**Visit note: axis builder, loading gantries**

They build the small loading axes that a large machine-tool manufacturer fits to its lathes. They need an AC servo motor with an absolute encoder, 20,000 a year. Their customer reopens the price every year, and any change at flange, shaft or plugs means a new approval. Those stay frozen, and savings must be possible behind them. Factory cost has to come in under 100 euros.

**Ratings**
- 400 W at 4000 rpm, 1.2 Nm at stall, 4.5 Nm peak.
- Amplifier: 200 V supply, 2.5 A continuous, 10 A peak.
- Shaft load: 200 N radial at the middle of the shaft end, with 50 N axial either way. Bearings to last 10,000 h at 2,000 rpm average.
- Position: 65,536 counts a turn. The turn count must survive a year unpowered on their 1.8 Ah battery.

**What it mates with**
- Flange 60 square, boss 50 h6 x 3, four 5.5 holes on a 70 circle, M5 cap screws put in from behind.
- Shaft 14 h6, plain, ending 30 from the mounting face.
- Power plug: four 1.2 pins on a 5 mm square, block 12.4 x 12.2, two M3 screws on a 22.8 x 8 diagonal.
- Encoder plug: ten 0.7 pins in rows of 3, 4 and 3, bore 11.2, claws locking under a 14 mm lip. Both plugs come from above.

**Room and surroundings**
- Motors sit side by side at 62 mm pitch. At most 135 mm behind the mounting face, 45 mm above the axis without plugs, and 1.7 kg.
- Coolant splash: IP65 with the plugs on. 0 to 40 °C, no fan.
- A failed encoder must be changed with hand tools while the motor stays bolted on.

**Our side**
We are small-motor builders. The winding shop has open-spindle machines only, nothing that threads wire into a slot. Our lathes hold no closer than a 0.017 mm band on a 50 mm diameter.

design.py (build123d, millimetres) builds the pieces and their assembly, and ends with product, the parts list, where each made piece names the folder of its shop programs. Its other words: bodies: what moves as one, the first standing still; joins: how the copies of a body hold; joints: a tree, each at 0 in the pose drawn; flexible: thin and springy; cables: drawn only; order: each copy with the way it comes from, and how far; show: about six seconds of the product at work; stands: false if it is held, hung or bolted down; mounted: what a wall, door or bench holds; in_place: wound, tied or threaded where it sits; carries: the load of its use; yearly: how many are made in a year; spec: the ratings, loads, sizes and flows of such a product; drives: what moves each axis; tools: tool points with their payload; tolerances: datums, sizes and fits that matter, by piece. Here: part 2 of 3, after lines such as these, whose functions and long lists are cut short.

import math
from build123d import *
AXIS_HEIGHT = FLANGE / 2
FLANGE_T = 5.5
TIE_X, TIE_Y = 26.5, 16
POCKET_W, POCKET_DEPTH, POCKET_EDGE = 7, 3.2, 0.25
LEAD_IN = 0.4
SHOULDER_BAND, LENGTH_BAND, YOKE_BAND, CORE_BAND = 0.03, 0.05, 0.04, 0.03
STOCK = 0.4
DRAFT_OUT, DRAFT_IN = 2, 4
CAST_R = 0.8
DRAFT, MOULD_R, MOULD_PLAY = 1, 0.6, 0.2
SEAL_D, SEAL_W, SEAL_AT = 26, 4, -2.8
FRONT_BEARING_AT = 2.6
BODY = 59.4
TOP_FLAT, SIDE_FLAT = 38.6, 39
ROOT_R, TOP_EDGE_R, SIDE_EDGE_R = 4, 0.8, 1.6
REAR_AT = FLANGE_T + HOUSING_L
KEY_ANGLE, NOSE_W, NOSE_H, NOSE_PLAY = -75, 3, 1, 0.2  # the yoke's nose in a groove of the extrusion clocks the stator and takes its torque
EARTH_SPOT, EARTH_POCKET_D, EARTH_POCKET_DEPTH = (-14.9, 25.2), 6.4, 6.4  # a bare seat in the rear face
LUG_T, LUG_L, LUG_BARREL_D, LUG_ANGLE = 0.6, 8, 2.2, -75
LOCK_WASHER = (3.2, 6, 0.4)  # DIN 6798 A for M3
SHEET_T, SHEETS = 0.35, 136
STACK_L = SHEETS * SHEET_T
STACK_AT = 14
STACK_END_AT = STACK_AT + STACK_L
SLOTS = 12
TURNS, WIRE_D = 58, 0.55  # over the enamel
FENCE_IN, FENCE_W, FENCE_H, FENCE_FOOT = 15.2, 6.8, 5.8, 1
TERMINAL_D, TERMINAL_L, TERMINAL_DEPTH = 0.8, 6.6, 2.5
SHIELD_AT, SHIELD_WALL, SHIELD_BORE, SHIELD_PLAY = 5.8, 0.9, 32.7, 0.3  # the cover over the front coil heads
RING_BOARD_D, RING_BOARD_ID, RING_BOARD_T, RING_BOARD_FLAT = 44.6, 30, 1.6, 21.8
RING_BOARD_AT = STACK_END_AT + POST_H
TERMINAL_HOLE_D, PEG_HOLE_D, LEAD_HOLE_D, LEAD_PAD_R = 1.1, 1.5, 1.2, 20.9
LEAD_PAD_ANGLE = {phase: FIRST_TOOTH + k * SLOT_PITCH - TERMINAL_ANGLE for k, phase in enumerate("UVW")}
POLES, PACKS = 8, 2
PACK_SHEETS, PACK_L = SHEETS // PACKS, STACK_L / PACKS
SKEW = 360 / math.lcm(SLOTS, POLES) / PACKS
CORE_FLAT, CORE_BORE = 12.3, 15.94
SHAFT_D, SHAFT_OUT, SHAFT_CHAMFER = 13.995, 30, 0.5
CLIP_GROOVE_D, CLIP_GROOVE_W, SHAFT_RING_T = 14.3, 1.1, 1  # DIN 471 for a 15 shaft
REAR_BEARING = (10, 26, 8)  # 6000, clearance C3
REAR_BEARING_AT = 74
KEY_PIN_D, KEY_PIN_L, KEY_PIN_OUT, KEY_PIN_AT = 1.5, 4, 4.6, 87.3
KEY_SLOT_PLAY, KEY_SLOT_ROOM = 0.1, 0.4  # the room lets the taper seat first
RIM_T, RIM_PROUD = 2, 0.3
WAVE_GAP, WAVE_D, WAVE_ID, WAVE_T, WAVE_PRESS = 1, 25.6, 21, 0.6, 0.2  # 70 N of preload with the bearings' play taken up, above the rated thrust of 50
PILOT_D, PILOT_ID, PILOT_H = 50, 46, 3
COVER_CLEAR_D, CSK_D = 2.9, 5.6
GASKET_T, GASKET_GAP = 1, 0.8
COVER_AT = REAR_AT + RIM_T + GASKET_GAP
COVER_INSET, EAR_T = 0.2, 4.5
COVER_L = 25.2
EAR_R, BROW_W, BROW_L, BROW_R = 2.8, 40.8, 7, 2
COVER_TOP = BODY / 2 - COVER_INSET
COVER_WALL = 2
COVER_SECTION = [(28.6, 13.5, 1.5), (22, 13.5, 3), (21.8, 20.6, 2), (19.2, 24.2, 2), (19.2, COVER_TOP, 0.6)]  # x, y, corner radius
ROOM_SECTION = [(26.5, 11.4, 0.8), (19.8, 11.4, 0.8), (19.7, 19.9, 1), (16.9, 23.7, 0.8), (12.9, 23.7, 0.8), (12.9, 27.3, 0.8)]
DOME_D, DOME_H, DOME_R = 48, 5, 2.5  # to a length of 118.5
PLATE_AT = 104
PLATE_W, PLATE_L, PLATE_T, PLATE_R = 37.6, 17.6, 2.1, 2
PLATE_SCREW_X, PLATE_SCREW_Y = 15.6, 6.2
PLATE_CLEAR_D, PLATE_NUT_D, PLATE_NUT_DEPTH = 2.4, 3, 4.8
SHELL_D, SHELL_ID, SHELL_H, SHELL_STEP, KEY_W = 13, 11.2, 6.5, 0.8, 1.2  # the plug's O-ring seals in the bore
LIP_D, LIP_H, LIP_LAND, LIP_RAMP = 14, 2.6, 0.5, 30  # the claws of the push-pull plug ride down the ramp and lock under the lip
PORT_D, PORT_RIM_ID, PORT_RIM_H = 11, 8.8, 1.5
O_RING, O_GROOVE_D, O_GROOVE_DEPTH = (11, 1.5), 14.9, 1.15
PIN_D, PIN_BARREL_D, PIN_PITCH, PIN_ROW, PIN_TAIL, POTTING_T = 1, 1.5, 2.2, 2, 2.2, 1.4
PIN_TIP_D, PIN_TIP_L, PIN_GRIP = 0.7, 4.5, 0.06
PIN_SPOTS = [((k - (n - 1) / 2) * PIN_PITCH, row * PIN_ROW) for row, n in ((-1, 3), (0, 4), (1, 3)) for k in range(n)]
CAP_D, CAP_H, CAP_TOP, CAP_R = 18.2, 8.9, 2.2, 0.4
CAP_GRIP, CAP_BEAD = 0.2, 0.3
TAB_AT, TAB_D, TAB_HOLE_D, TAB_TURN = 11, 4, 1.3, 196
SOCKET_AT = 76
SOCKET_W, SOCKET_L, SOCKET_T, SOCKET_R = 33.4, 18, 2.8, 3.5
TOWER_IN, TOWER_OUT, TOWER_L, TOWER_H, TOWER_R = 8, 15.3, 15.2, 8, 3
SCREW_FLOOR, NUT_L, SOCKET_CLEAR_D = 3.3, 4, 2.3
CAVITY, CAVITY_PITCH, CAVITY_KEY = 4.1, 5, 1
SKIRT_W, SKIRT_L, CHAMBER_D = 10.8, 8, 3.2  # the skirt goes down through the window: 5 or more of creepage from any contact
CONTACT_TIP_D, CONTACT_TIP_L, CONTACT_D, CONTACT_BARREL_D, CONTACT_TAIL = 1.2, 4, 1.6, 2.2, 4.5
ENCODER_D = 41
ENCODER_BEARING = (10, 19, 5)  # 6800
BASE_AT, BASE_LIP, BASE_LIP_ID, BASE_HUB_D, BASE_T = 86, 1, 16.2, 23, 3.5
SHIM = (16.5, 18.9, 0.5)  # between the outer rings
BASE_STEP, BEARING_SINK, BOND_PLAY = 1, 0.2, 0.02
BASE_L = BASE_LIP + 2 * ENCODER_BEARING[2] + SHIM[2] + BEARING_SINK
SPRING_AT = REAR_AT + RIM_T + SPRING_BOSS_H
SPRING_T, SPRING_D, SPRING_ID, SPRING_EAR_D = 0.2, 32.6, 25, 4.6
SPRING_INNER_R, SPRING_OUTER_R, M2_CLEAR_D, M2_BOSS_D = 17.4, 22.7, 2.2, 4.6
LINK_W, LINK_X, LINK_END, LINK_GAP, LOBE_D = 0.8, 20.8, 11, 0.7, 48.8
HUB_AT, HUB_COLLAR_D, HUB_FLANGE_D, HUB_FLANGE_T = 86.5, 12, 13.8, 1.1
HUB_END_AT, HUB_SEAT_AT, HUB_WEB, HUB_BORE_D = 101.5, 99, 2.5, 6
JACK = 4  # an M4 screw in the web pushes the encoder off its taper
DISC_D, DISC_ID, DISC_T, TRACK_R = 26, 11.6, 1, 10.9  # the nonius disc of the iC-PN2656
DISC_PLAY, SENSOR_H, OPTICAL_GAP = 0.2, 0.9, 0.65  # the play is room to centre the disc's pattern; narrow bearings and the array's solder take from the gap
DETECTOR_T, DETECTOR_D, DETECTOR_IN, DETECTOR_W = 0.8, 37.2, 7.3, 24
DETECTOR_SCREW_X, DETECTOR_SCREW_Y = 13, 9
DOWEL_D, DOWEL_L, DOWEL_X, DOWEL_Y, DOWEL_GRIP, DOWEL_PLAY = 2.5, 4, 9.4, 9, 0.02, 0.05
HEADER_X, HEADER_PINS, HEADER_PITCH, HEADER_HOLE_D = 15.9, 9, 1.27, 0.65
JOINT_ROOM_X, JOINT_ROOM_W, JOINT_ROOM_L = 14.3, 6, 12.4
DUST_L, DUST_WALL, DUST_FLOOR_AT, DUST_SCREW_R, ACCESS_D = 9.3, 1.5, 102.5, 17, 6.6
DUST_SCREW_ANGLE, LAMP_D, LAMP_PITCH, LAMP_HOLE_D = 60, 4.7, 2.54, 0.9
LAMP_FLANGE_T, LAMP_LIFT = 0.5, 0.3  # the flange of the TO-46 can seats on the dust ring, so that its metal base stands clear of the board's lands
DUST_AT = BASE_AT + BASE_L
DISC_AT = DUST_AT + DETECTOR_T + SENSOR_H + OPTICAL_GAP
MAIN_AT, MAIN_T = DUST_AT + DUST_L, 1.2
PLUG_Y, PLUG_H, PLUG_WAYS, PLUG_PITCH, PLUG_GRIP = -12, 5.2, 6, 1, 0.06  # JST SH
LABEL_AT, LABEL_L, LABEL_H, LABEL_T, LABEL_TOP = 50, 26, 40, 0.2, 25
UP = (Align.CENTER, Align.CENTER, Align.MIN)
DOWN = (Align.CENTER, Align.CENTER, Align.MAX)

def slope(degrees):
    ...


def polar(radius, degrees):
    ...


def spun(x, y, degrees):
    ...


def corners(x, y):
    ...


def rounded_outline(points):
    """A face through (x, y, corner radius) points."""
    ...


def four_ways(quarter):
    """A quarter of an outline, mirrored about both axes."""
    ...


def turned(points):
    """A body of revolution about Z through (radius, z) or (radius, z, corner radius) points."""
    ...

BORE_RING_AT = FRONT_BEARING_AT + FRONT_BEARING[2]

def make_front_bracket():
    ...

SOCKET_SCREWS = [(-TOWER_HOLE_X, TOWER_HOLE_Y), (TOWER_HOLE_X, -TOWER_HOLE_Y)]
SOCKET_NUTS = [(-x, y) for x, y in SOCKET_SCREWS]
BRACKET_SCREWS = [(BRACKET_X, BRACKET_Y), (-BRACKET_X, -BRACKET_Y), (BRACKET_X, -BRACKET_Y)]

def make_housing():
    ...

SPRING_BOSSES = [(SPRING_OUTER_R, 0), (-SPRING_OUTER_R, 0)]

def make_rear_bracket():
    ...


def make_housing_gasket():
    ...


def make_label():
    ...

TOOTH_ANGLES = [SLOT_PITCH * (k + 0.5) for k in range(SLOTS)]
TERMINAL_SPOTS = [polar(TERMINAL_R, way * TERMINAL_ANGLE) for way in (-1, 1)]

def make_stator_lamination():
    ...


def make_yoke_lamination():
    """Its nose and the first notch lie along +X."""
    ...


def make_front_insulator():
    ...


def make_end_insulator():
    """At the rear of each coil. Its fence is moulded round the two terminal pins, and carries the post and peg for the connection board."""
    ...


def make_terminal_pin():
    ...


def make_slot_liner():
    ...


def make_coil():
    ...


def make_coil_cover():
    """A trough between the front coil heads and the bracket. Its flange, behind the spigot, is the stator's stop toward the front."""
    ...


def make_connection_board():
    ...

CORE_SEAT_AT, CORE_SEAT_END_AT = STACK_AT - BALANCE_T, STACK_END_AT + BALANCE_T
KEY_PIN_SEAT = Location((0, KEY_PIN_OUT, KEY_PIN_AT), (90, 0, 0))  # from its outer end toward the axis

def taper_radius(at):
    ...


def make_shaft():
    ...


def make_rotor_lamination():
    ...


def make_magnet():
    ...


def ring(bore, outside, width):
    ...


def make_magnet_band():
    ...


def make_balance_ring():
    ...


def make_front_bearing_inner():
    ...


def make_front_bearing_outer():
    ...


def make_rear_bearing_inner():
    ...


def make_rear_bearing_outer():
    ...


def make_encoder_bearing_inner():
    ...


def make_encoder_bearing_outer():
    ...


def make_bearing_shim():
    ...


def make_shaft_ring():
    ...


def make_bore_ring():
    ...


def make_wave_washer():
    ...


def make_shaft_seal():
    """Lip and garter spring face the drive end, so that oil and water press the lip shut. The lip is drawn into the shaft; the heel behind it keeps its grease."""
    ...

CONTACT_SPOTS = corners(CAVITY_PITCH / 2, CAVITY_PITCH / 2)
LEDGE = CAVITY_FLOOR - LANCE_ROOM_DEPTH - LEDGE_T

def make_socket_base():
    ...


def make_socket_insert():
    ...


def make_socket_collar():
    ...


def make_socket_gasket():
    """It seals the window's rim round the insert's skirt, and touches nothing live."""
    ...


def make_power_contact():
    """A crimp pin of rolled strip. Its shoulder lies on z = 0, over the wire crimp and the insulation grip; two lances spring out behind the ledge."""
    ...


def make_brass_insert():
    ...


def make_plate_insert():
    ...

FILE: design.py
def make_earth_terminal():
    with BuildPart() as terminal:
        with BuildSketch():
            Circle(5.5 / 2)
            Rectangle(LUG_BARREL_D * 0.8, LUG_L - 1, align=(Align.CENTER, Align.MIN))
            Circle(3.2 / 2, mode=Mode.SUBTRACT)
        extrude(amount=-LUG_T)
        with BuildSketch(Plane.XZ.offset(-LUG_L)):
            with Locations((0, -LUG_BARREL_D / 2 - 0.1)):
                Circle(LUG_BARREL_D / 2)
        extrude(amount=LUG_L / 2)
    return terminal.part


# ---------------------------------------------------------------- encoder

DETECTOR_SCREWS = [(DETECTOR_SCREW_X, DETECTOR_SCREW_Y), (DETECTOR_SCREW_X, -DETECTOR_SCREW_Y)]
DOWELS = [(DOWEL_X, DOWEL_Y), (DOWEL_X, -DOWEL_Y)]
DUST_SCREWS = [polar(DUST_SCREW_R, DUST_SCREW_ANGLE + k * 120) for k in range(3)]
SPRING_PADS = [(0, SPRING_INNER_R), (0, -SPRING_INNER_R)]
HEADER_SPOTS = [(HEADER_X, (k - (HEADER_PINS - 1) / 2) * HEADER_PITCH) for k in range(HEADER_PINS)]
LAMP_SPOTS = [(TRACK_R - LAMP_PITCH / 2, 0), (TRACK_R + LAMP_PITCH / 2, 0)]
BASE_STEP_D = ENCODER_D - 2 * DUST_WALL - MOULD_PLAY


def base_casting():
    """The encoder's base as it leaves the die; it parts at the rear face."""
    back, front = BASE_L + STOCK, BASE_L - BASE_T
    seat, pad = ENCODER_BEARING[1] / 2 - STOCK, SPRING_AT + SPRING_T - BASE_AT
    with BuildPart() as casting:
        add(turned([(BASE_LIP_ID / 2 + 0.2, 0), (BASE_HUB_D / 2, 0), (BASE_HUB_D / 2 + 0.35, front, CAST_R), (ENCODER_D / 2 - 0.2, front), (ENCODER_D / 2, back),
                    (seat + 0.15, back), (seat - 0.35, BASE_LIP + STOCK, 0.5), (BASE_LIP_ID / 2, BASE_LIP + STOCK)]))
        with Locations((0, 0, pad)):
            with Locations(SPRING_PADS):
                Cone(M2_BOSS_D / 2, M2_BOSS_D / 2 + 0.25, front - pad, align=UP)
        # room for the solder joints and tracks under the detector board
        with BuildSketch(Plane.XY.offset(back)):
            with Locations((JOINT_ROOM_X, 0)):
                RectangleRounded(JOINT_ROOM_W, JOINT_ROOM_L, 1)
        extrude(amount=-1.8, taper=2 * DRAFT_IN, mode=Mode.SUBTRACT)
    return casting.part


def base_bore():
    seat = (ENCODER_BEARING[1] + BOND_PLAY) / 2
    return [(0, BASE_LIP), (seat, BASE_LIP), (seat, BASE_L - LEAD_IN), (seat + LEAD_IN, BASE_L)]


def make_encoder_base():
    step = BASE_STEP_D / 2
    with BuildPart() as base:
        add(base_casting())
        add(turned([(0, 0), *base_bore(), (step - 0.3, BASE_L), (step, BASE_L - 0.3), (step, BASE_L - BASE_STEP), (ENCODER_D, BASE_L - BASE_STEP), (ENCODER_D, 0)]), mode=Mode.INTERSECT)
        with Locations(DETECTOR_SCREWS + DUST_SCREWS + SPRING_PADS):
            Hole(2 / 2)
        with Locations(DOWELS):
            Hole((DOWEL_D - DOWEL_GRIP) / 2)
    return base.part


def parallel_pin(size, length):
    with BuildPart() as pin:
        Cylinder(size / 2, length, align=UP)
        chamfer(pin.edges().filter_by(GeomType.CIRCLE), size / 10)
    return pin.part


def make_dowel():
    return parallel_pin(DOWEL_D, DOWEL_L)


def make_key_pin():
    return parallel_pin(KEY_PIN_D, KEY_PIN_L)


def hub_outside():
    """The encoder shaft from front to rear: (radius, z)."""
    seat, spigot, disc = (ENCODER_BEARING[0] - BOND_PLAY) / 2, (DISC_ID - DISC_PLAY) / 2, DISC_AT - HUB_AT
    collar, flange, end = DUST_AT - BEARING_SINK - HUB_AT, disc - HUB_FLANGE_T, HUB_END_AT - HUB_AT
    return [(seat - 0.3, 0), (seat, 0.3), (seat, collar), (HUB_COLLAR_D / 2, collar), (HUB_COLLAR_D / 2, flange), (HUB_FLANGE_D / 2, flange),
            (HUB_FLANGE_D / 2, disc), (spigot, disc), (spigot, end - 0.3), (spigot - 0.3, end)]


def make_encoder_shaft():
    seat, end = HUB_SEAT_AT - HUB_AT, HUB_END_AT - HUB_AT
    floor = seat - HUB_WEB
    with BuildPart() as hub:
        add(turned([*hub_outside(), (HUB_BORE_D / 2, end), (HUB_BORE_D / 2, seat), (JACK / 2, seat), (JACK / 2, floor),
                    (taper_radius(HUB_AT + floor), floor), (taper_radius(HUB_AT + 0.3), 0.3), (taper_radius(HUB_AT) + 0.3, 0)]))
        with BuildSketch(Plane.XZ):  # the key pin's slot, open to the front
            SlotCenterToCenter(2 * (KEY_PIN_AT + KEY_SLOT_ROOM - HUB_AT), KEY_PIN_D + KEY_SLOT_PLAY, rotation=90)
        extrude(amount=-ENCODER_BEARING[0] / 2, mode=Mode.SUBTRACT)
    return hub.part


def make_code_disc():
    return ring(DISC_ID, DISC_D, DISC_T)


def spring_outline():
    """A ring with two lobes. From each lobe one link runs along X to a pad of the encoder, and one along Y to a boss of the bracket."""
    ring_edge, half = SPRING_D / 2, LINK_W / 2
    with BuildSketch(mode=Mode.PRIVATE) as outline:
        Circle(ring_edge)
        with Locations(SPRING_PADS):
            Circle(SPRING_EAR_D / 2 + LINK_GAP, mode=Mode.SUBTRACT)
        with PolarLocations(0, 2):
            Polygon((0, 0), (LINK_END, LINK_END / 2), (LINK_X - half, LINK_END), (LINK_X - half, 0), (LINK_X + half, 0), (LINK_X + half, SPRING_INNER_R + half),
                    (0, SPRING_INNER_R + half), (0, SPRING_INNER_R - half), (LINK_END, SPRING_INNER_R - half), (LINK_END / 2, LINK_END), align=None)
        Circle(LOBE_D / 2, mode=Mode.INTERSECT)
        Circle(SPRING_ID / 2, mode=Mode.SUBTRACT)
        with Locations(SPRING_PADS + SPRING_BOSSES):
            Circle(SPRING_EAR_D / 2)
        fillet(outline.vertices().filter_by(lambda v: min(abs(abs(v.X) - LINK_END), abs(abs(v.Y) - LINK_END)) < 0.01), LINK_GAP)
    return outline.sketch


def make_flat_spring():
    """Stiff round the axis only: the links bend when the shaft runs out or grows with heat, at some 60 N a mm across the axis."""
    with BuildPart() as spring:
        extrude(spring_outline(), amount=SPRING_T)
        with Locations(SPRING_BOSSES + SPRING_PADS):
            Hole(M2_CLEAR_D / 2)
    return spring.part


def make_detector_board():
    with BuildPart() as board:
        with BuildSketch():
            Circle(DETECTOR_D / 2)
            with Locations((DETECTOR_IN, 0)):
                Rectangle(DETECTOR_D, DETECTOR_W, align=(Align.MIN, Align.CENTER), mode=Mode.INTERSECT)
        extrude(amount=DETECTOR_T)
        with Locations(DETECTOR_SCREWS):
            Hole(M2_CLEAR_D / 2)
        with Locations(DOWELS):
            Hole((DOWEL_D + DOWEL_PLAY) / 2)
        with Locations(HEADER_SPOTS):
            Hole(HEADER_HOLE_D / 2)
    return board.part


def make_main_board():
    with BuildPart() as board:
        Cylinder(ENCODER_D / 2, MAIN_T, align=UP)
        Hole(ACCESS_D / 2)
        with Locations(DUST_SCREWS):
            Hole(M2_CLEAR_D / 2)
        with Locations(HEADER_SPOTS):
            Hole(HEADER_HOLE_D / 2)
        with Locations(LAMP_SPOTS):
            Hole(LAMP_HOLE_D / 2)
    return board.part


def make_dust_ring():
    """Both dies meet at the rear face of its floor."""
    floor, lean = DUST_FLOOR_AT - DUST_AT, slope(DRAFT)
    part, skirt = floor + DUST_WALL, 0.1 - BASE_STEP
    outside, inside, sleeve = ENCODER_D / 2, ENCODER_D / 2 - DUST_WALL, ACCESS_D / 2
    with BuildPart() as dust:
        add(turned([(inside, skirt), (outside - (part - skirt) * lean, skirt), (outside, part), (outside - (DUST_L - part) * lean, DUST_L), (inside, DUST_L),
                    (inside - 0.1, part, MOULD_R), (sleeve + 1.3, part, MOULD_R), (sleeve + 1.2, DUST_L), (sleeve + 0.1, DUST_L), (sleeve, floor), (inside - 0.12, floor, MOULD_R)]))
        with Locations((0, 0, part)):
            with Locations(DUST_SCREWS):
                Cone(M2_BOSS_D / 2, M2_BOSS_D / 2 + part * lean, part, align=DOWN)
                Cone(M2_BOSS_D / 2 + 0.1, M2_BOSS_D / 2, DUST_L - part, align=UP)
                Cone(M2_CLEAR_D / 2 + 0.15, M2_CLEAR_D / 2 + 0.05, part, align=DOWN, mode=Mode.SUBTRACT)
                Cone(M2_CLEAR_D / 2 + 0.05, M2_CLEAR_D / 2 + 0.1, DUST_L - part, align=UP, mode=Mode.SUBTRACT)
            with Locations((TRACK_R, 0)):
                Cone(LAMP_D / 2 + 1.3, LAMP_D / 2 + 1.2, DUST_L - LAMP_LIFT - LAMP_FLANGE_T - part, align=UP)
                Hole((LAMP_D + MOULD_PLAY) / 2)
        with BuildSketch(Plane.XY.offset(floor)):
            with Locations((HEADER_X, 0)):
                SlotOverall(HEADER_PINS * HEADER_PITCH + 0.6, 1.4, rotation=90)
        extrude(amount=DUST_WALL, mode=Mode.SUBTRACT)
    return dust.part


def make_lamp():
    with BuildPart() as lamp:
        Cylinder(LAMP_D / 2 + 0.35, LAMP_FLANGE_T, align=UP)
        Cylinder(LAMP_D / 2, 5.2, align=UP)
        fillet(lamp.edges().sort_by(Axis.Z)[-1], 1.8)
        with GridLocations(LAMP_PITCH, 0, 2, 1):
            Box(0.5, 0.5, LAMP_LIFT + MAIN_T + 1, align=DOWN)
    return lamp.part


def make_pin_header():
    with BuildPart() as header:
        Box(2.1, HEADER_PINS * HEADER_PITCH, 2.5, align=UP)
        with Locations([(0, y, -DETECTOR_T - 0.6) for _, y in HEADER_SPOTS]):
            Box(0.4, 0.4, DUST_L + MAIN_T + 1.4, align=UP)
    return header.part


def make_board_socket():
    with BuildPart() as socket:
        Box(PLUG_WAYS * PLUG_PITCH + 2, 2.9, 4.25, align=UP)
        with Locations((0, 0.2, 1)):
            Box(PLUG_WAYS * PLUG_PITCH + 1, 1.9, 4, align=UP, mode=Mode.SUBTRACT)
    return socket.part


def make_board_plug():
    with BuildPart() as plug:
        with Locations((0, 0.2, 1)):
            Box(PLUG_WAYS * PLUG_PITCH + 1 + PLUG_GRIP, 1.9, 3.25, align=UP)
        with Locations((0, 0.2, 4.25)):
            Box(PLUG_WAYS * PLUG_PITCH + 2, 2.4, PLUG_H - 4.25, align=UP)
    return plug.part


# ---------------------------------------------------------------- encoder housing and socket

PLATE_SCREWS = corners(PLATE_SCREW_X, PLATE_SCREW_Y)
COVER_PAD = Plane((0, COVER_TOP, PLATE_AT - COVER_AT), x_dir=(-1, 0, 0), z_dir=(0, 1, 0))


def cover_outside():
    """Drafted toward the rear, but for the top, which a slide forms."""
    half, side = BODY / 2 - COVER_INSET, SIDE_FLAT / 2 - COVER_INSET
    flange = [(half, side, EAR_R), (BROW_W / 2 - 0.5, side, ROOT_R + 0.5), (BROW_W / 2 - 0.5, half - 4, 0.5)]
    with BuildPart() as outside:
        for section, length in ((COVER_SECTION, COVER_L), ([(BROW_W / 2, COVER_TOP, BROW_R)], BROW_L), (flange, EAR_T)):
            for z in (0, length):
                less = z * slope(DRAFT)
                points = four_ways([(x - less, y - less, r) for x, y, r in section])
                with BuildSketch(Plane.XY.offset(z)):
                    add(rounded_outline([(x, COVER_TOP if y > COVER_TOP - 1 else y, r) for x, y, r in points]))
            loft(ruled=True)
        add(turned([(0, COVER_L - 1), (DOME_D / 2 + 1, COVER_L - 1), (DOME_D / 2 + 1, COVER_L), (DOME_D / 2, COVER_L, MOULD_R),
                    (DOME_D / 2 - DOME_H * slope(DRAFT + 1), COVER_L + DOME_H, DOME_R), (0, COVER_L + DOME_H)]))
    return outside.part


def cover_room():
    """What the core forms. The ledges in the top corners take the inserts for the plate's screws."""
    depth, dome, pilot = COVER_L - COVER_WALL, DOME_D / 2 - COVER_WALL, (PILOT_D + MOULD_PLAY) / 2
    plain = [*ROOM_SECTION[:3], (17.1, 23.4, 1), (17.1, ROOM_SECTION[-1][1], 0.8)]
    section = four_ways(ROOM_SECTION)[:2 * len(ROOM_SECTION)] + four_ways(plain)[2 * len(plain):]
    with BuildPart() as room:
        for z in (0, depth):
            less = z * slope(DRAFT)
            with BuildSketch(Plane.XY.offset(z)):
                add(rounded_outline([(x - math.copysign(less, x), y - math.copysign(less, y), r) for x, y, r in section]))
        loft(ruled=True)
        fillet(room.edges().group_by(Axis.Z)[-1], MOULD_R)
        add(turned([(0, 0), (pilot, 0), (pilot - depth * slope(DRAFT), depth, MOULD_R), (dome, depth), (dome - DOME_H * slope(DRAFT + 1), depth + DOME_H, DOME_R - 1.5), (0, depth + DOME_H)]))
    return room.part


def cover_top_holes():
    """What the slide forms: the port for the harness and the holes of the plate's inserts."""
    with BuildPart() as holes:
        with Locations(COVER_PAD):
            Cylinder(PORT_D / 2, 3, align=DOWN)
            with Locations(PLATE_SCREWS):
                Cylinder(PLATE_NUT_D / 2, PLATE_NUT_DEPTH, align=DOWN)
        with BuildSketch(COVER_PAD):  # pockets that core the ledges out
            with GridLocations(2 * PLATE_SCREW_X, 0, 2, 1):
                SlotOverall(PLATE_SCREW_Y, PLATE_NUT_D, rotation=90)
        extrude(amount=-NUT_L, taper=DRAFT)
    return holes.part


def make_encoder_housing():
    with BuildPart() as cover:
        add(cover_outside())
        add(cover_room(), mode=Mode.SUBTRACT)
        add(cover_top_holes(), mode=Mode.SUBTRACT)
        with Locations(corners(TIE_X, TIE_Y)):
            Cone(COVER_CLEAR_D / 2 + 0.05, COVER_CLEAR_D / 2, EAR_T, align=UP, mode=Mode.SUBTRACT)
    return cover.part


def make_socket_plate():
    rim, lean, ramp = (PORT_D - MOULD_PLAY) / 2, SHELL_H * slope(DRAFT * 0.6), (LIP_D - SHELL_D) / 2 / slope(LIP_RAMP)
    with BuildPart() as plate:
        with BuildSketch():
            RectangleRounded(PLATE_W, PLATE_L, PLATE_R)
        extrude(amount=PLATE_T, taper=DRAFT)
        fillet(plate.edges().group_by(Axis.Z)[-1], 0.4)
        with Locations((0, 0, PLATE_T)):
            add(turned([(SHELL_ID / 2, 0, MOULD_R / 2), (SHELL_ID / 2 - 1, 0), (SHELL_ID / 2 - 1, -0.5), (SHELL_D / 2 + 1, -0.5), (SHELL_D / 2 + 1, 0),
                        (SHELL_D / 2, 0, MOULD_R / 2), (SHELL_D / 2, LIP_H), (LIP_D / 2, LIP_H), (LIP_D / 2, LIP_H + LIP_LAND), (SHELL_D / 2, LIP_H + LIP_LAND + ramp),
                        (SHELL_D / 2 - lean / 2, SHELL_H), (SHELL_ID / 2 + lean + 0.25, SHELL_H), (SHELL_ID / 2 + lean, SHELL_H - LEAD_IN)]))
        with Locations((KEY_W, 0, PLATE_T + SHELL_H)):  # the step in the rim finds the key by feel
            Box(SHELL_D, 2 * SHELL_D, SHELL_STEP, align=(Align.MIN, Align.CENTER, Align.MAX), mode=Mode.SUBTRACT)
        with BuildSketch(Plane.XY.offset(PLATE_T)):  # the key for the plug
            with Locations((0, SHELL_ID / 2 - 0.1)):
                Rectangle(KEY_W, KEY_W)
        extrude(amount=PIN_TIP_L - 1.5, taper=DRAFT * 0.6)
        with BuildSketch():
            Circle(O_GROOVE_D / 2)
            Circle(rim, mode=Mode.SUBTRACT)
        extrude(amount=O_GROOVE_DEPTH, mode=Mode.SUBTRACT)
        add(turned([(PORT_RIM_ID / 2, 0), (PORT_RIM_ID / 2 + 0.05, -PORT_RIM_H), (rim - 0.3, -PORT_RIM_H), (rim, -PORT_RIM_H + LEAD_IN), (rim, 0)]))
        with Locations(PLATE_SCREWS):
            Hole(PLATE_CLEAR_D / 2)
        with Locations(PIN_SPOTS):
            Hole((PIN_D - PIN_GRIP) / 2)
    return plate.part


def make_signal_contact():
    """A turned pin. Its solder cup lies under z = 0, its barbed shank is pressed into the plate, and its whole tip stands free."""
    with BuildPart() as pin:
        Cylinder(PIN_BARREL_D / 2, PIN_TAIL, align=DOWN)
        Cylinder(PIN_D / 2, PLATE_T, align=UP)
        Cylinder(PIN_TIP_D / 2, PLATE_T + PIN_TIP_L, align=UP)
        fillet(pin.edges().sort_by(Axis.Z)[-1], PIN_TIP_D * 0.4)
    return pin.part


def make_potting():
    """It fills the cup under the plate, round the contacts' barrels."""
    with BuildPart() as potting:
        Cylinder(PORT_RIM_ID / 2, POTTING_T, align=DOWN)
        with Locations(PIN_SPOTS):
            Hole(PIN_BARREL_D / 2)
    return potting.part


def make_o_ring():
    with BuildPart() as o_ring:
        Torus(sum(O_RING) / 2, O_RING[1] / 2)
    return o_ring.part


def make_cap():
    """It parts under the tab. Its bore grips the socket's lip, and a bead snaps under it."""
    part, bore = CAP_H - CAP_TOP, (LIP_D - CAP_GRIP) / 2
    with BuildPart() as cap:
        with BuildSketch(Plane.XY.offset(part)):
            Circle(CAP_D / 2)
            with BuildLine():
                Polyline((CAP_D / 4, -CAP_D / 3), (TAB_AT + 0.9, -TAB_D * 0.4), (TAB_AT + 0.9, TAB_D * 0.4), (CAP_D / 4, CAP_D / 3), close=True)
            make_face()
            with Locations((TAB_AT, 0)):
                Circle(TAB_D / 2)
                Circle(TAB_HOLE_D / 2, mode=Mode.SUBTRACT)
        extrude(amount=CAP_TOP)
        fillet(cap.faces().sort_by(Axis.Z)[-1].outer_wire().edges(), CAP_R)
        add(turned([(bore + LEAD_IN, 0), (CAP_D / 2 - 0.2, 0), (CAP_D / 2 - 0.1, part), (bore - 0.07, part), (bore, LIP_H),
                    (bore - CAP_BEAD, LIP_H - 0.5), (bore - CAP_BEAD, LIP_H / 2)]))
    return cap.part


# ---------------------------------------------------------------- screws


def cap_screw(size, length):
    """ISO 4762"""
    head, key = {2: (3.8, 1.5), 2.5: (4.5, 2), 3: (5.5, 2.5)}[size]
    with BuildPart() as screw:
        Cylinder(head / 2, size, align=UP)
        chamfer(screw.edges().sort_by(Axis.Z)[-1], size / 10)
        Cylinder(size / 2, length, align=DOWN)
        with BuildSketch(Plane.XY.offset(size)):
            RegularPolygon(key / 2, 6, major_radius=False)
        extrude(amount=-size * 0.55, mode=Mode.SUBTRACT)
    return screw.part


def pan_screw(size, length):
    """ISO 7045"""
    head, height = {2: (4, 1.6), 3: (5.6, 2.4)}[size]
    with BuildPart() as screw:
        Cylinder(head / 2, height, align=UP)
        fillet(screw.edges().sort_by(Axis.Z)[-1], height * 0.55)
        Cylinder(size / 2, length, align=DOWN)
        with BuildSketch(Plane.XY.offset(height)):
            Rectangle(head * 0.52, size / 4)
            Rectangle(size / 4, head * 0.52)
        extrude(amount=-height * 0.6, mode=Mode.SUBTRACT)
    return screw.part


def make_flange_screw():
    return cap_screw(3, 12)


def make_bracket_screw():
    with BuildPart() as screw:
        add(turned([(0, 0), (CSK_D / 2, 0), (1.25, 1.25 - CSK_D / 2), (1.25, -8), (0, -8)]))
        with BuildSketch():
            RegularPolygon(1.5 / 2, 6, major_radius=False)
        extrude(amount=-1.1, mode=Mode.SUBTRACT)
    return screw.part


def make_cover_screw():
    return cap_screw(2.5, 12)


def make_socket_screw():
    return cap_screw(2, 6)


def make_centre_screw():
    return cap_screw(3, 8)


def make_earth_screw():
    return pan_screw(3, 6)


def make_earth_washer():
    return ring(*LOCK_WASHER)


def make_short_screw():
    return pan_screw(2, 4)


def make_long_screw():
    return pan_screw(2, 14)

def make_plate_screw():
    return pan_screw(2, 6)


# ---------------------------------------------------------------- assembly


def on_axis(at, x=0, y=0, turn=0, flip=False):
    """A place in the motor's own frame: +Z toward the rear, +Y up."""
    frame = Plane((0, 0, AXIS_HEIGHT), x_dir=(-1, 0, 0), z_dir=(0, 1, 0)).location
    return frame * Location((x, y, at), (0, 0, turn)) * Location((0, 0, 0), (180 * flip, 0, 0))


def on_socket(z, x=0, y=0):
    return Location((x, SOCKET_AT + y, AXIS_HEIGHT + BODY / 2 + z))


def on_plate(z, x=0, y=0, turn=0):
    return Location((x, PLATE_AT + y, AXIS_HEIGHT + COVER_TOP + z), (0, 0, turn))


STACK_MIDDLE_AT = STACK_AT + STACK_L / 2
EARTH_AT = REAR_AT - EARTH_POCKET_DEPTH
PACK_TURNS = [(k - (PACKS - 1) / 2) * SKEW for k in range(PACKS)]
MAGNET_PLACES = [(STACK_AT + pack * PACK_L, turn + k * 360 / POLES) for pack, turn in enumerate(PACK_TURNS) for k in range(POLES)]
ENCODER_BEARINGS_AT = [BASE_AT + BASE_LIP + k * (ENCODER_BEARING[2] + SHIM[2]) for k in range(2)]

if __name__ == "__main__":
    stator_lamination, yoke_lamination, rotor_lamination = make_stator_lamination(), make_yoke_lamination(), make_rotor_lamination()
    insulator, front_insulator, liner, coil, terminal_pin = make_end_insulator(), make_front_insulator(), make_slot_liner(), make_coil(), make_terminal_pin()
    magnet, balance_ring, dowel = make_magnet(), make_balance_ring(), make_dowel()
    encoder_inner, encoder_outer = make_encoder_bearing_inner(), make_encoder_bearing_outer()
    power_contact, signal_contact, brass_insert = make_power_contact(), make_signal_contact(), make_brass_insert()
    flange_screw, bracket_screw, cover_screw, socket_screw = make_flange_screw(), make_bracket_screw(), make_cover_screw(), make_socket_screw()
    short_screw, long_screw, plate_screw, plate_insert = make_short_screw(), make_long_screw(), make_plate_screw(), make_plate_insert()
    assembly = Compound(children=[
        on_axis(FLANGE_T) * make_housing(),  # Housing-1
        on_axis(0) * make_front_bracket(),  # Front bracket-1
        on_axis(REAR_AT) * make_rear_bracket(),  # Rear bracket-1
        *[on_axis(POCKET_DEPTH, x, y, flip=True) * flange_screw for x, y in corners(TIE_X, TIE_Y)],  # Flange screw
        *[on_axis(REAR_AT + RIM_T, x, y) * bracket_screw for x, y in BRACKET_SCREWS],  # Bracket screw
        Plane((-BODY / 2, LABEL_AT + LABEL_L / 2, AXIS_HEIGHT + LABEL_TOP - LABEL_H / 2), x_dir=(0, -1, 0), z_dir=(-1, 0, 0)).location * make_label(),  # Label-1
        *[on_axis(STACK_AT + k * SHEET_T, turn=TOOTH_ANGLES[0]) * stator_lamination for k in range(SHEETS)],  # Stator lamination
        *[on_axis(STACK_AT + k * SHEET_T, turn=KEY_ANGLE) * yoke_lamination for k in range(SHEETS)],  # Yoke lamination
        *[on_axis(STACK_AT, turn=angle, flip=True) * front_insulator for angle in TOOTH_ANGLES],  # Front insulator
        *[on_axis(STACK_END_AT, turn=angle) * insulator for angle in TOOTH_ANGLES],  # End insulator
        *[on_axis(STACK_END_AT + FENCE_H - TERMINAL_DEPTH, *spun(x, y, angle)) * terminal_pin for angle in TOOTH_ANGLES for x, y in TERMINAL_SPOTS],  # Terminal pin
        *[on_axis(STACK_MIDDLE_AT, turn=angle, flip=flip) * liner for angle in TOOTH_ANGLES for flip in (False, True)],  # Slot liner
        *[on_axis(STACK_MIDDLE_AT, turn=angle) * coil for angle in TOOTH_ANGLES],  # Coil
        on_axis(SHIELD_AT) * make_coil_cover(),  # Coil cover-1
        on_axis(RING_BOARD_AT) * make_connection_board(),  # Connection board-1
        on_axis(0) * make_shaft(),  # Shaft-1
        on_axis(0) * KEY_PIN_SEAT * make_key_pin(),  # Key pin-1
        *[on_axis(STACK_AT + k * SHEET_T, turn=PACK_TURNS[k // PACK_SHEETS]) * rotor_lamination for k in range(SHEETS)],  # Rotor lamination
        *[on_axis(at, *polar(CORE_FLAT, angle), angle) * magnet for at, angle in MAGNET_PLACES],  # Magnet
        on_axis(STACK_AT) * make_magnet_band(),  # Magnet band-1
        *[on_axis(at) * balance_ring for at in (CORE_SEAT_AT, STACK_END_AT)],  # Balance ring
        on_axis(FRONT_BEARING_AT) * make_front_bearing_inner(),  # Front bearing inner-1
        on_axis(FRONT_BEARING_AT) * make_front_bearing_outer(),  # Front bearing outer-1
        on_axis(REAR_BEARING_AT) * make_rear_bearing_inner(),  # Rear bearing inner-1
        on_axis(REAR_BEARING_AT) * make_rear_bearing_outer(),  # Rear bearing outer-1
        on_axis(FRONT_BEARING_AT - SHAFT_RING_T) * make_shaft_ring(),  # Shaft ring-1
        on_axis(BORE_RING_AT) * make_bore_ring(),  # Bore ring-1
        on_axis(REAR_BEARING_AT + REAR_BEARING[2] - WAVE_PRESS / 2) * make_wave_washer(),  # Wave washer-1
        on_axis(SEAL_AT) * make_shaft_seal(),  # Shaft seal-1
        on_axis(EARTH_AT, *EARTH_SPOT, LUG_ANGLE + 90, flip=True) * make_earth_terminal(),  # Earth terminal-1
        on_axis(EARTH_AT + LUG_T, *EARTH_SPOT) * make_earth_washer(),  # Earth washer-1
        on_axis(EARTH_AT + LUG_T + LOCK_WASHER[2], *EARTH_SPOT) * make_earth_screw(),  # Earth screw-1
        on_socket((GASKET_GAP - GASKET_T) / 2) * make_socket_gasket(),  # Socket gasket-1
        on_socket(0) * make_socket_base(),  # Socket base-1
        on_socket(GASKET_GAP) * make_socket_insert(),  # Socket insert-1
        on_socket(SOCKET_T) * make_socket_collar(),  # Socket collar-1
        *[on_socket(GASKET_GAP + LEDGE, x, y) * power_contact for x, y in CONTACT_SPOTS],  # Power contact
        *[on_socket(TOWER_H, x, y) * brass_insert for x, y in SOCKET_NUTS],  # Brass insert
        *[on_socket(SCREW_FLOOR, x, y) * socket_screw for x, y in SOCKET_SCREWS],  # Socket screw
        on_axis(BASE_AT) * make_encoder_base(),  # Encoder base-1
        *[on_axis(at) * encoder_inner for at in ENCODER_BEARINGS_AT],  # Encoder bearing inner
        *[on_axis(at) * encoder_outer for at in ENCODER_BEARINGS_AT],  # Encoder bearing outer
        on_axis(ENCODER_BEARINGS_AT[1] - SHIM[2]) * make_bearing_shim(),  # Bearing shim-1
        *[on_axis(DUST_AT + DETECTOR_T - DOWEL_L, x, y) * dowel for x, y in DOWELS],  # Dowel
        on_axis(HUB_AT) * make_encoder_shaft(),  # Encoder shaft-1
        on_axis(HUB_SEAT_AT) * make_centre_screw(),  # Centre screw-1
        on_axis(DISC_AT) * make_code_disc(),  # Code disc-1
        on_axis(DUST_AT) * make_detector_board(),  # Detector board-1
        on_axis(DUST_AT + DETECTOR_T, HEADER_X) * make_pin_header(),  # Pin header-1
        on_axis(DUST_AT) * make_dust_ring(),  # Dust ring-1
        on_axis(MAIN_AT - LAMP_LIFT, TRACK_R, flip=True) * make_lamp(),  # Lamp-1
        on_axis(MAIN_AT) * make_main_board(),  # Main board-1
        on_axis(MAIN_AT + MAIN_T, 0, PLUG_Y) * make_board_socket(),  # Board socket-1
        on_axis(MAIN_AT + MAIN_T, 0, PLUG_Y) * make_board_plug(),  # Board plug-1
        on_axis(SPRING_AT) * make_flat_spring(),  # Flat spring-1
        *[on_axis(DUST_AT + DETECTOR_T, x, y) * short_screw for x, y in DETECTOR_SCREWS],  # Short screw
        *[on_axis(SPRING_AT, x, y, flip=True) * short_screw for x, y in SPRING_PADS],  # Short screw
        *[on_axis(SPRING_AT + SPRING_T, x, y) * short_screw for x, y in SPRING_BOSSES],  # Short screw
        *[on_axis(MAIN_AT + MAIN_T, x, y) * long_screw for x, y in DUST_SCREWS],  # Long screw
        on_axis(REAR_AT + RIM_T + (GASKET_GAP - GASKET_T) / 2) * make_housing_gasket(),  # Housing gasket-1
        on_axis(COVER_AT) * make_encoder_housing(),  # Encoder housing-1
        *[on_axis(COVER_AT + EAR_T, x, y) * cover_screw for x, y in corners(TIE_X, TIE_Y)],  # Cover screw
        *[on_plate(0, x, y) * plate_insert for x, y in PLATE_SCREWS],  # Plate insert
        on_plate(O_GROOVE_DEPTH / 2) * make_o_ring(),  # O-ring-1
        on_plate(0) * make_socket_plate(),  # Socket plate-1
        *[on_plate(0, x, y) * signal_contact for x, y in PIN_SPOTS],  # Signal contact
        on_plate(0) * make_potting(),  # Potting-1
        *[on_plate(PLATE_T, x, y) * plate_screw for x, y in PLATE_SCREWS],  # Plate screw
        on_plate(PLATE_T, turn=TAB_TURN) * make_cap(),  # Cap-1
    ])


def copies(name, count, first=1):
    return [f"{name}-{k}" for k in range(first, first + count)]


def made(name, material, finish, **more):
    return {name: {"folder": name.lower().replace(" ", "_"), "material": material, "finish": finish, **more}}


def put(names, way, travel):
    return {"put": [names] if isinstance(names, str) else names, "from": way, "travel": travel}


def bonded(stack):
    return [[a, b, "glue"] for a, b in zip(stack, stack[1:])]


def diameter(d, z, size):
    """A round face about the piece's axis, with its band on the size as drawn."""
    return {"at": [0, d / 2, z], "size": size}


def level(d, z, place=SHOULDER_BAND):
    """A plane face square to the piece's axis, with its band from the datum."""
    return {"at": [0, d / 2, z], "place": place}


def toleranced(datums, *features):
    return {"general": "ISO 2768-mK", "datums": [[0, d / 2, z] for d, z in datums], "features": list(features)}


def spot(x, y, at):
    """A point of the motor's own frame, in the product's."""
    return [-x, at, AXIS_HEIGHT + y]


def lead(d, colour, *way):
    """A wire through (x, y, at, heading) places of the motor's own frame."""
    return {"d": d, "finish": f"{colour} plastic", "through": [["frame", spot(x, y, at), [-u, w, v]] for x, y, at, (u, v, w) in way]}


FRONT, REAR, ABOVE, BELOW = [0, -1, 0], [0, 1, 0], [0, 0, 1], [0, 0, -1]
STATOR_STACK, YOKE_STACK, ROTOR_STACK = (copies(f"{name} lamination", SHEETS) for name in ("Stator", "Yoke", "Rotor"))
COILS, MAGNETS = copies("Coil", SLOTS), copies("Magnet", PACKS * POLES)
ROTOR_PACKS = [(copies("Rotor lamination", PACK_SHEETS, 1 + k * PACK_SHEETS), copies("Magnet", POLES, 1 + k * POLES)) for k in range(PACKS)]
# each coil with its two insulators, its two liners and its two pins
WINDINGS = [(f"Coil-{k}", f"Front insulator-{k}", f"End insulator-{k}", copies("Slot liner", 2, 2 * k - 1), copies("Terminal pin", 2, 2 * k - 1)) for k in range(1, SLOTS + 1)]


def stacked(name, stack):
    return {"group": name, "steps": [{"put": stack[:1]}, *[put(sheet, REAR, 2) for sheet in stack[1:]]]}


def wound(coil, front, rear, liners, pins):
    """On a mandrel of the tooth's size; the pins come moulded in. The machine wraps the wire's ends round the pins and bakes the turns together; then the liners are folded shut."""
    return {"group": coil.lower(), "steps": [{"put": [rear]}, put(pins, REAR, 5), put(liners, FRONT, 5), put(front, FRONT, 5), {"put": [coil], "in_place": "wound"}]}


LEAD_D, SIGNAL_D = 1.2, 0.6  # AWG 22 and AWG 30 in ETFE
CRIMP_Y, MOUTH_Y = BODY / 2 + GASKET_GAP + LEDGE - CONTACT_TAIL, BODY / 2 + GASKET_GAP - SKIRT_L
HALF = CAVITY_PITCH / 2
PAD_AT = RING_BOARD_AT + RING_BOARD_T
LUG_END = [a + b for a, b in zip(EARTH_SPOT, polar(LUG_L, LUG_ANGLE))]
LUG_AT = EARTH_AT + LUG_BARREL_D / 2 + 0.1
BEND = 4  # of the power leads


def phase_lead(phase, colour, side, row):
    """From its contact half way round the hub to its pad: long enough to be latched into the insert outside the window."""
    x, at, level = side * HALF, SOCKET_AT + row * HALF, max(SOCKET_AT + row * HALF, PAD_AT + BEND)
    centre = (x + side * BEND, MOUTH_Y)
    first, pad = math.degrees(math.atan2(centre[1], centre[0])), LEAD_PAD_ANGLE[phase] - 360 * (side > 0)
    last = pad + side * math.degrees((level - PAD_AT) / LEAD_PAD_R)
    bow = [(math.hypot(*centre) - BEND, first, at), *[(LEAD_PAD_R, first + (last - first) * k / 3, level) for k in (1, 2, 3)]]
    return lead(LEAD_D, colour, (x, CRIMP_Y, at, (0, -1, 0)), (x, MOUTH_Y, at, (0, -1, 0)),
                *[(*polar(r, angle), z, (*polar(1, angle - side * 90), 0)) for r, angle, z in bow], (*polar(LEAD_PAD_R, pad), PAD_AT, (0, 0, -1)))


def earth_lead():
    """Out along the bore and back along the hub: slack enough to put its terminal into the pocket from the open rear."""
    at, level, outer, inner, turn = SOCKET_AT + HALF, SOCKET_AT, LEAD_PAD_R + 3.5, LEAD_PAD_R - 3.5, 185
    apex = turn + math.degrees((outer - inner) / 2 / inner)
    return lead(LEAD_D, "green", (-HALF, CRIMP_Y, at, (0, -1, 0)), (-HALF, MOUTH_Y, at, (0, -1, 0)), (-HALF - BEND, MOUTH_Y - BEND, level + 1.6, (-1, 0, -0.3)),
                *[(*polar(outer, angle), level, (*polar(1, angle + 90), 0)) for angle in (turn - 35, turn)],
                (*polar(LEAD_PAD_R, apex), (level + LUG_AT) / 2, (*polar(inner - outer, apex), LUG_AT - level)),
                *[(*polar(inner, angle), LUG_AT, (*polar(1, angle - 90), 0)) for angle in (turn, turn - 35)], (*LUG_END, LUG_AT, (*polar(-1, LUG_ANGLE), 0)))


POWER_LEADS = [phase_lead("U", "red", -1, -1), phase_lead("V", "white", 1, 1), phase_lead("W", "black", 1, -1), earth_lead()]
LOOP_AT, LOOP_R, LOOP_RUN = MAIN_AT + MAIN_T + PLUG_H + 2.2, 5, 6
WIRED_PINS = sorted(PIN_SPOTS[3:7] + PIN_SPOTS[7::2], reverse=True)


def signal_lead(colour, x, pin):
    """From the plug through a loop in the dome, which lets the housing be held clear while the plug goes in, to its pin."""
    start, inner, outer, side = PLUG_Y + 2.4, LOOP_R + x, LOOP_R - x, -LOOP_R - LOOP_RUN
    turn, end = start + 2 * LOOP_R, start + 4 * LOOP_R
    loop = [(x, start, 0, 1), (-LOOP_R, start + inner, -1, 0), (side, start + inner, -1, 0), (side - outer, turn, 0, 1),
            (side, end - inner, 1, 0), (-LOOP_R, end - inner, 1, 0), (x, end, 0, 1)]
    return lead(SIGNAL_D, colour, (x, PLUG_Y + 0.2, MAIN_AT + MAIN_T + PLUG_H, (0, 0, 1)), *[(a, b, LOOP_AT, (u, v, 0)) for a, b, u, v in loop],
                (x, 21.5, MAIN_AT + 2.5, (0, 1, -1.4)), (-pin[0], COVER_TOP - PIN_TAIL, PLATE_AT + pin[1], (0, 1, 0)))


SIGNAL_LEADS = [signal_lead(colour, (k - (PLUG_WAYS - 1) / 2) * PLUG_PITCH, WIRED_PINS[k]) for k, colour in enumerate(("red", "black", "blue", "white", "yellow", "green"))]

product = {
    "name": "AC servo motor, 60 mm flange, 400 W, with absolute encoder",
    "yearly": 20000,
    "pieces": {
        **made("Housing", "aluminium 6063-T6", "#303133 paint"),
        **made("Front bracket", "aluminium A380", "aluminium", inside="#303133 paint"),  # bare where machined; the flange's sides are black too
        **made("Rear bracket", "aluminium A380", "#28292b paint"),
        **made("Label", "PET", "white plastic"),
        **made("Stator lamination", "electrical steel M270-35A", "steel"),
        **made("Yoke lamination", "electrical steel M270-35A", "steel"),
        **made("End insulator", "PA6-GF30 V0", "white plastic"),
        **made("Front insulator", "PA6-GF30 V0", "white plastic"),
        **made("Coil cover", "PA6-GF30 V0", "white plastic"),
        **made("Connection board", "FR4", "green"),
        **made("Shaft", "steel C45", "steel"),
        **made("Rotor lamination", "electrical steel M270-35A", "steel"),
        **made("Balance ring", "brass C260", "brass"),
        **made("Socket gasket", "rubber NBR", "black rubber"),
        **made("Socket base", "PBT-GF30 V0", "#454a50 plastic"),
        **made("Socket insert", "PBT-GF30 V0", "#454a50 plastic"),
        **made("Socket collar", "rubber NBR", "black rubber"),
        **made("Encoder base", "aluminium A380", "aluminium"),
        **made("Encoder shaft", "stainless steel 303", "stainless steel"),
        **made("Detector board", "FR4", "green"),
        **made("Dust ring", "PBT-GF30", "black plastic"),
        **made("Main board", "FR4", "green"),
        **made("Flat spring", "stainless spring steel 301", "stainless steel", flexible=True),  # a torque arm: it lies flat, and presses on nothing
        **made("Housing gasket", "rubber NBR", "black rubber"),
        **made("Encoder housing", "PBT-GF30 V0", "#d8323f plastic"),
        **made("Socket plate", "PBT-GF30 V0", "#303133 plastic"),
        **made("Cap", "TPE", "#303133 plastic"),
        "Coil": {"bought": f"self-bonding enamelled copper wire 0.5 mm, class 180, {TURNS} turns, 2 A", "material": "copper", "finish": "copper", "grams": 12.8},
        "Slot liner": {"bought": "aramid slot insulation paper 0.2 mm, class 220", "material": "aramid paper", "finish": "#efe6c8 plastic", "grams": 0.25},
        "Terminal pin": {"bought": "bobbin terminal pin 0.8 x 6.6, tinned, pointed", "material": "brass", "finish": "tin", "grams": 0.03},
        "Magnet": {"bought": "sintered NdFeB N42SH magnet 23.8 x 9.5 x 3, crowned, nickel plated", "material": "NdFeB", "finish": "nickel", "grams": 4.6},
        "Magnet band": {"bought": "glass fibre banding tape 0.2 mm with epoxy, wound on and cured", "material": "glass fibre", "finish": "#c9b458 plastic", "grams": 2},
        "Front bearing inner": {"bought": "BEARING 6902"},
        "Front bearing outer": {"bought": "BEARING 6902"},
        "Rear bearing inner": {"bought": "BEARING 6000"},
        "Rear bearing outer": {"bought": "BEARING 6000"},
        "Encoder bearing inner": {"bought": "BEARING 6800"},
        "Encoder bearing outer": {"bought": "BEARING 6800"},
        "Bearing shim": {"bought": "precision shim ring 16.5 x 18.9 x 0.5", "material": "spring steel", "finish": "steel", "grams": 0.25},
        "Dowel": {"bought": "ISO2338 2.5x4"},
        "Key pin": {"bought": "parallel pin 1.5 m6 x 4", "material": "steel C45", "finish": "steel", "grams": 0.06},
        "Shaft ring": {"bought": "retaining ring DIN 471 15 x 1", "material": "spring steel", "finish": "blackened steel", "grams": 0.7, "flexible": True},
        "Bore ring": {"bought": "bevelled internal retaining ring 28 x 1.2, 15 degrees", "material": "spring steel", "finish": "blackened steel", "grams": 1.8, "flexible": True},
        "Wave washer": {"bought": "wave spring washer 21 x 25.6 x 0.3, two nested turns, three waves, free height 2.1, 70 N at 1.25", "material": "spring steel", "finish": "blackened steel", "grams": 0.8, "flexible": True},
        "Shaft seal": {"bought": "rotary shaft lip seal 15 x 26 x 4, NBR on a steel case, covered stainless garter, recessed back", "material": "rubber NBR", "finish": "black rubber", "grams": 3},
        "O-ring": {"bought": "ORING 11x1.5", "material": "rubber NBR"},
        "Power contact": {"bought": "crimp pin contact 1.2 mm with locking lances and insulation grip, AWG 22, 250 V 9 A", "material": "brass", "finish": "tin", "grams": 0.12},
        "Signal contact": {"bought": "press-in pin contact 0.7 mm with barb and solder cup, gold plated, 3 A", "material": "brass", "finish": "gold", "grams": 0.04},
        "Potting": {"bought": "epoxy potting resin, poured and cured", "material": "epoxy", "finish": "black plastic", "grams": 0.1},
        "Earth terminal": {"bought": "crimp ring terminal M3 for protective earth", "material": "copper", "finish": "tin", "grams": 0.3},
        "Brass insert": {"bought": "INSERT M3x4"},
        "Plate insert": {"bought": "INSERT M2x4"},
        "Code disc": {"bought": "glass code disc iC-Haus LSHC4S 26-256N, 26 x 11.6 x 1, nonius tracks of 256, 255 and 240 lines", "material": "glass", "finish": "clear", "grams": 1.1},
        "Lamp": {"bought": "collimated infrared encoder LED iC-TL85 in TO-46 with lens, 850 nm, 20 mA", "material": "glass", "finish": "nickel", "grams": 0.3},
        "Pin header": {"bought": "board stacker pin header 1 x 9, pitch 1.27", "material": "brass", "finish": "black plastic", "grams": 0.2},
        "Board socket": {"bought": "JST BM06B-SRSS-TB header, 6 ways, keyed", "material": "PA6", "finish": "white plastic", "grams": 0.1},
        "Board plug": {"bought": "JST SHR-06V-S-B plug, 6 ways, keyed", "material": "PA6", "finish": "white plastic", "grams": 0.1},
        "Flange screw": {"bought": "ISO4762 M3x12", "finish": "blackened steel"},
        "Bracket screw": {"bought": "ISO10642 M2.5x8"},
        "Cover screw": {"bought": "ISO4762 M2.5x12", "finish": "blackened steel"},
        "Socket screw": {"bought": "ISO4762 M2x6", "finish": "blackened steel"},
        "Centre screw": {"bought": "ISO4762 M3x8"},
        "Earth screw": {"bought": "ISO7045 M3x6"},
        "Earth washer": {"bought": "serrated lock washer DIN 6798 A 3.2 x 6 x 0.4, captive on its screw", "material": "spring steel", "finish": "zinc steel", "grams": 0.05},
        "Short screw": {"bought": "ISO7045 M2x4"},
        "Long screw": {"bought": "ISO7045 M2x14"},
        "Plate screw": {"bought": "ISO7045 M2x6", "finish": "blackened steel"},
    },
    "bodies": {
        "frame": ["Housing-1"],
        "rotor": ["Shaft-1", "Key pin-1", *ROTOR_STACK, *MAGNETS, "Magnet band-1", *copies("Balance ring", 2), "Front bearing inner-1", "Rear bearing inner-1", "Shaft ring-1",
                  "Encoder shaft-1", "Centre screw-1", "Code disc-1", *copies("Encoder bearing inner", 2)],
    },
    # The screws of both brackets go in dry: with the bare turned faces they bond the brackets to the earthed housing.
    # The earth screw has its serrated washer. The other screws carry a patch of thread lock, which is not listed
    "joins": [
        *bonded(STATOR_STACK), *bonded(YOKE_STACK), *[join for sheets, _ in ROTOR_PACKS for join in bonded(sheets)],  # the strip's bonding varnish is cured in the die
        *[[STATOR_STACK[k], YOKE_STACK[k], "press"] for k in (0, -1)], *[[YOKE_STACK[k], "Housing-1", "press"] for k in (0, -1)],
        *[[sheets[k], "Shaft-1", "press"] for sheets, _ in ROTOR_PACKS for k in (0, -1)],
        # anaerobic flange sealant, which fills the turning marks and leaves metal on metal; it parts again, and the screws carry the load
        ["Front bracket-1", "Housing-1", "glue"], ["Rear bracket-1", "Housing-1", "glue"],
        *[join for coil, front, rear, liners, pins in WINDINGS for join in (
            [coil, front, "tie"], [coil, rear, "tie"],
            [front, STATOR_STACK[0], "glue"], [rear, STATOR_STACK[-1], "glue"], *[[liner, coil, "glue"] for liner in liners],  # by the impregnating varnish
            *[[rear, pin, "overmould"] for pin in pins], *[[pin, other, "solder"] for pin in pins for other in (coil, "Connection board-1")])],
        ["Coil cover-1", YOKE_STACK[0], "glue"],  # likewise
        *[[name, "Shaft-1", "press"] for name in (*copies("Balance ring", 2), "Front bearing inner-1", "Rear bearing inner-1")],
        *[[magnet, ring, "glue"] for (_, magnets), ring in zip(ROTOR_PACKS, copies("Balance ring", 2)) for magnet in magnets],
        *[["Magnet band-1", magnet, "tie"] for magnet in MAGNETS],
        ["Key pin-1", "Shaft-1", "press"], ["Shaft ring-1", "Shaft-1", "snap"], ["Bore ring-1", "Front bracket-1", "snap"], ["Shaft seal-1", "Front bracket-1", "press"],
        *[[name, "Socket insert-1", "snap"] for name in copies("Power contact", 4)], ["Socket collar-1", "Socket insert-1", "press"],
        *[[name, "Socket base-1", "press"] for name in copies("Brass insert", 2)],  # knurled and set in hot
        *[[name, "Encoder housing-1", "press"] for name in copies("Plate insert", 4)],  # likewise
        *[[name, "Encoder base-1", "glue"] for name in copies("Encoder bearing outer", 2)],
        *[[name, "Encoder shaft-1", "glue"] for name in copies("Encoder bearing inner", 2)],
        ["Code disc-1", "Encoder shaft-1", "glue"], *[[name, "Encoder base-1", "press"] for name in copies("Dowel", 2)],
        ["Pin header-1", "Detector board-1", "solder"], ["Pin header-1", "Main board-1", "solder"], ["Lamp-1", "Main board-1", "solder"],
        ["Board socket-1", "Main board-1", "solder"], ["Board plug-1", "Board socket-1", "press"],  # the plug's friction lock
        *[[name, "Socket plate-1", "press"] for name in copies("Signal contact", len(PIN_SPOTS))], ["Cap-1", "Socket plate-1", "snap"],
        *[["Potting-1", name, "glue"] for name in ("Socket plate-1", *copies("Signal contact", len(PIN_SPOTS)))],
        ["Label-1", "Housing-1", "glue"],
    ],
    "joints": [{"name": "shaft", "type": "hinge", "on": "frame", "moves": "rotor", "at": [0, 0, AXIS_HEIGHT], "axis": FRONT}],
    # 0.6 Nm/A: 2 A at stall, 8 A peak; 4000 rpm; cogging 1% of the rated torque. The encoder's zero is written into it on a master motor, whose pin stands in line with a north pole as in every other.
    "drives": [{"joint": "shaft", "by": ["Coil-1", "Magnet-1"], "rated": 1.2, "peak": 4.5, "speed": 24000, "brake": False}],
    "tools": [{"on": "Shaft-1", "at": [0, -SHAFT_OUT / 2, AXIS_HEIGHT], "payload_kg": 20}],
    # Supply rails, all from the amplifier in its cabinet (200 to 240 V), which holds the fuses, the overload protection and the stop circuit that cuts the phases:
    #   U, V, W   up to 170 V, 2 A, 8 A peak     power socket -> red, white, black lead -> connection board -> 4 coils in series a phase -> star point
    #   earth                                    power socket -> green lead -> ring terminal and earth screw in the housing
    #   5 V, 0 V  0.1 A                          encoder socket -> red, black wire -> main board -> load switch -> lamp, and pin header -> detector board
    #   6 V       battery, 0.13 mA on average    encoder socket -> yellow wire -> main board, which keeps the turn count by flashing lamp and detector
    #   data      RS-485 pair, and the shield    encoder socket -> blue, white, green wire -> main board
    "cables": POWER_LEADS + SIGNAL_LEADS,
    "order": [
        stacked("star", STATOR_STACK), stacked("yoke", YOKE_STACK), *[wound(*winding) for winding in WINDINGS],
        {"group": "stator", "steps": [
            {"put": ["@star"]}, *[put(f"@{coil.lower()}", [-polar(1, angle)[0], 0, polar(1, angle)[1]], 12) for coil, angle in zip(COILS, TOOTH_ANGLES)],
            put("@yoke", FRONT, 60), put("Coil cover-1", FRONT, 10),
            put("Connection board-1", REAR, 5)]},  # with its three leads; the pegs catch it before the pins do
        *[stacked(f"core {k}", sheets) for k, (sheets, _) in enumerate(ROTOR_PACKS, 1)],
        {"group": "rotor", "steps": [
            {"put": ["Shaft-1"]}, put("Key pin-1", ABOVE, 8), put("Balance ring-1", REAR, 90),
            *[step for k, (_, magnets) in enumerate(ROTOR_PACKS, 1) for step in (put(f"@core {k}", REAR, 90), put(magnets, REAR, 90))],  # the press's nest takes the shaft by its key pin, and sets the skew; in each pack the magnet at the pin has its north pole outward
            put("Balance ring-2", REAR, 40), {"put": ["Magnet band-1"], "in_place": "wound"}, put(["Rear bearing inner-1", "Rear bearing outer-1"], REAR, 25)]},
        {"group": "front", "steps": [
            {"put": ["Front bracket-1"]}, put(["Front bearing inner-1", "Front bearing outer-1"], REAR, 15), put("Bore ring-1", REAR, 8),
            put("@rotor", REAR, 50), put("Shaft ring-1", FRONT, 36), put("Shaft seal-1", FRONT, 36)]},  # the seal goes in greased and back first, pressed on its rim
        {"group": "earth screw", "steps": [{"put": ["Earth screw-1"]}, put("Earth washer-1", FRONT, 8)]},
        {"group": "insert", "steps": [{"put": ["Socket insert-1"]}, put(copies("Power contact", 4), BELOW, 14)]},
        {"group": "socket", "steps": [
            {"put": ["Socket base-1"]}, put(copies("Brass insert", 2), ABOVE, 8), put("@insert", BELOW, 10), put("Socket collar-1", ABOVE, 10), put("Socket gasket-1", BELOW, 10)]},
        {"group": "detector", "steps": [{"put": ["Detector board-1"]}, put("Pin header-1", REAR, 5)]},
        {"group": "main", "steps": [{"put": ["Main board-1"]}, put("Board socket-1", REAR, 5)]},
        {"group": "encoder", "steps": [
            {"put": ["Encoder base-1"]}, put(copies("Dowel", 2), REAR, 6),
            put(["Encoder bearing inner-1", "Encoder bearing outer-1"], REAR, 15), put("Bearing shim-1", REAR, 10), put(["Encoder bearing inner-2", "Encoder bearing outer-2"], REAR, 10),
            put("@detector", REAR, 5), put(copies("Short screw", 2), REAR, 16),
            put("Encoder shaft-1", REAR, 25),  # a weight of 12 N presses the front inner ring toward the other while the glue cures: the pair stays preloaded
            put("Code disc-1", REAR, 12),  # pattern toward the detector; turned under a microscope and nudged until its tracks run true within 0.003, then fixed by UV light
            put("Dust ring-1", REAR, 15), put("Lamp-1", REAR, 8),  # its cathode toward the axis; it is soldered with the header, once the board is screwed down
            put("@main", REAR, 10), put(copies("Long screw", 3), REAR, 22), put("Flat spring-1", FRONT, 8), put(copies("Short screw", 2, 3), FRONT, 10)]},
        {"group": "plate", "steps": [{"put": ["Socket plate-1"]}, put(copies("Signal contact", len(PIN_SPOTS)), BELOW, 10), {"put": ["Potting-1"], "in_place": "poured"},
                                     put("O-ring-1", BELOW, 5)]},
        {"group": "cover", "steps": [{"put": ["Encoder housing-1"]}, put(copies("Plate insert", 4), ABOVE, 8), put("@plate", ABOVE, 6), put(copies("Plate screw", 4), ABOVE, 15)]},
        {"put": ["Housing-1"]},
        put("@stator", FRONT, 80),  # into the housing at 150 C, its nose in the groove
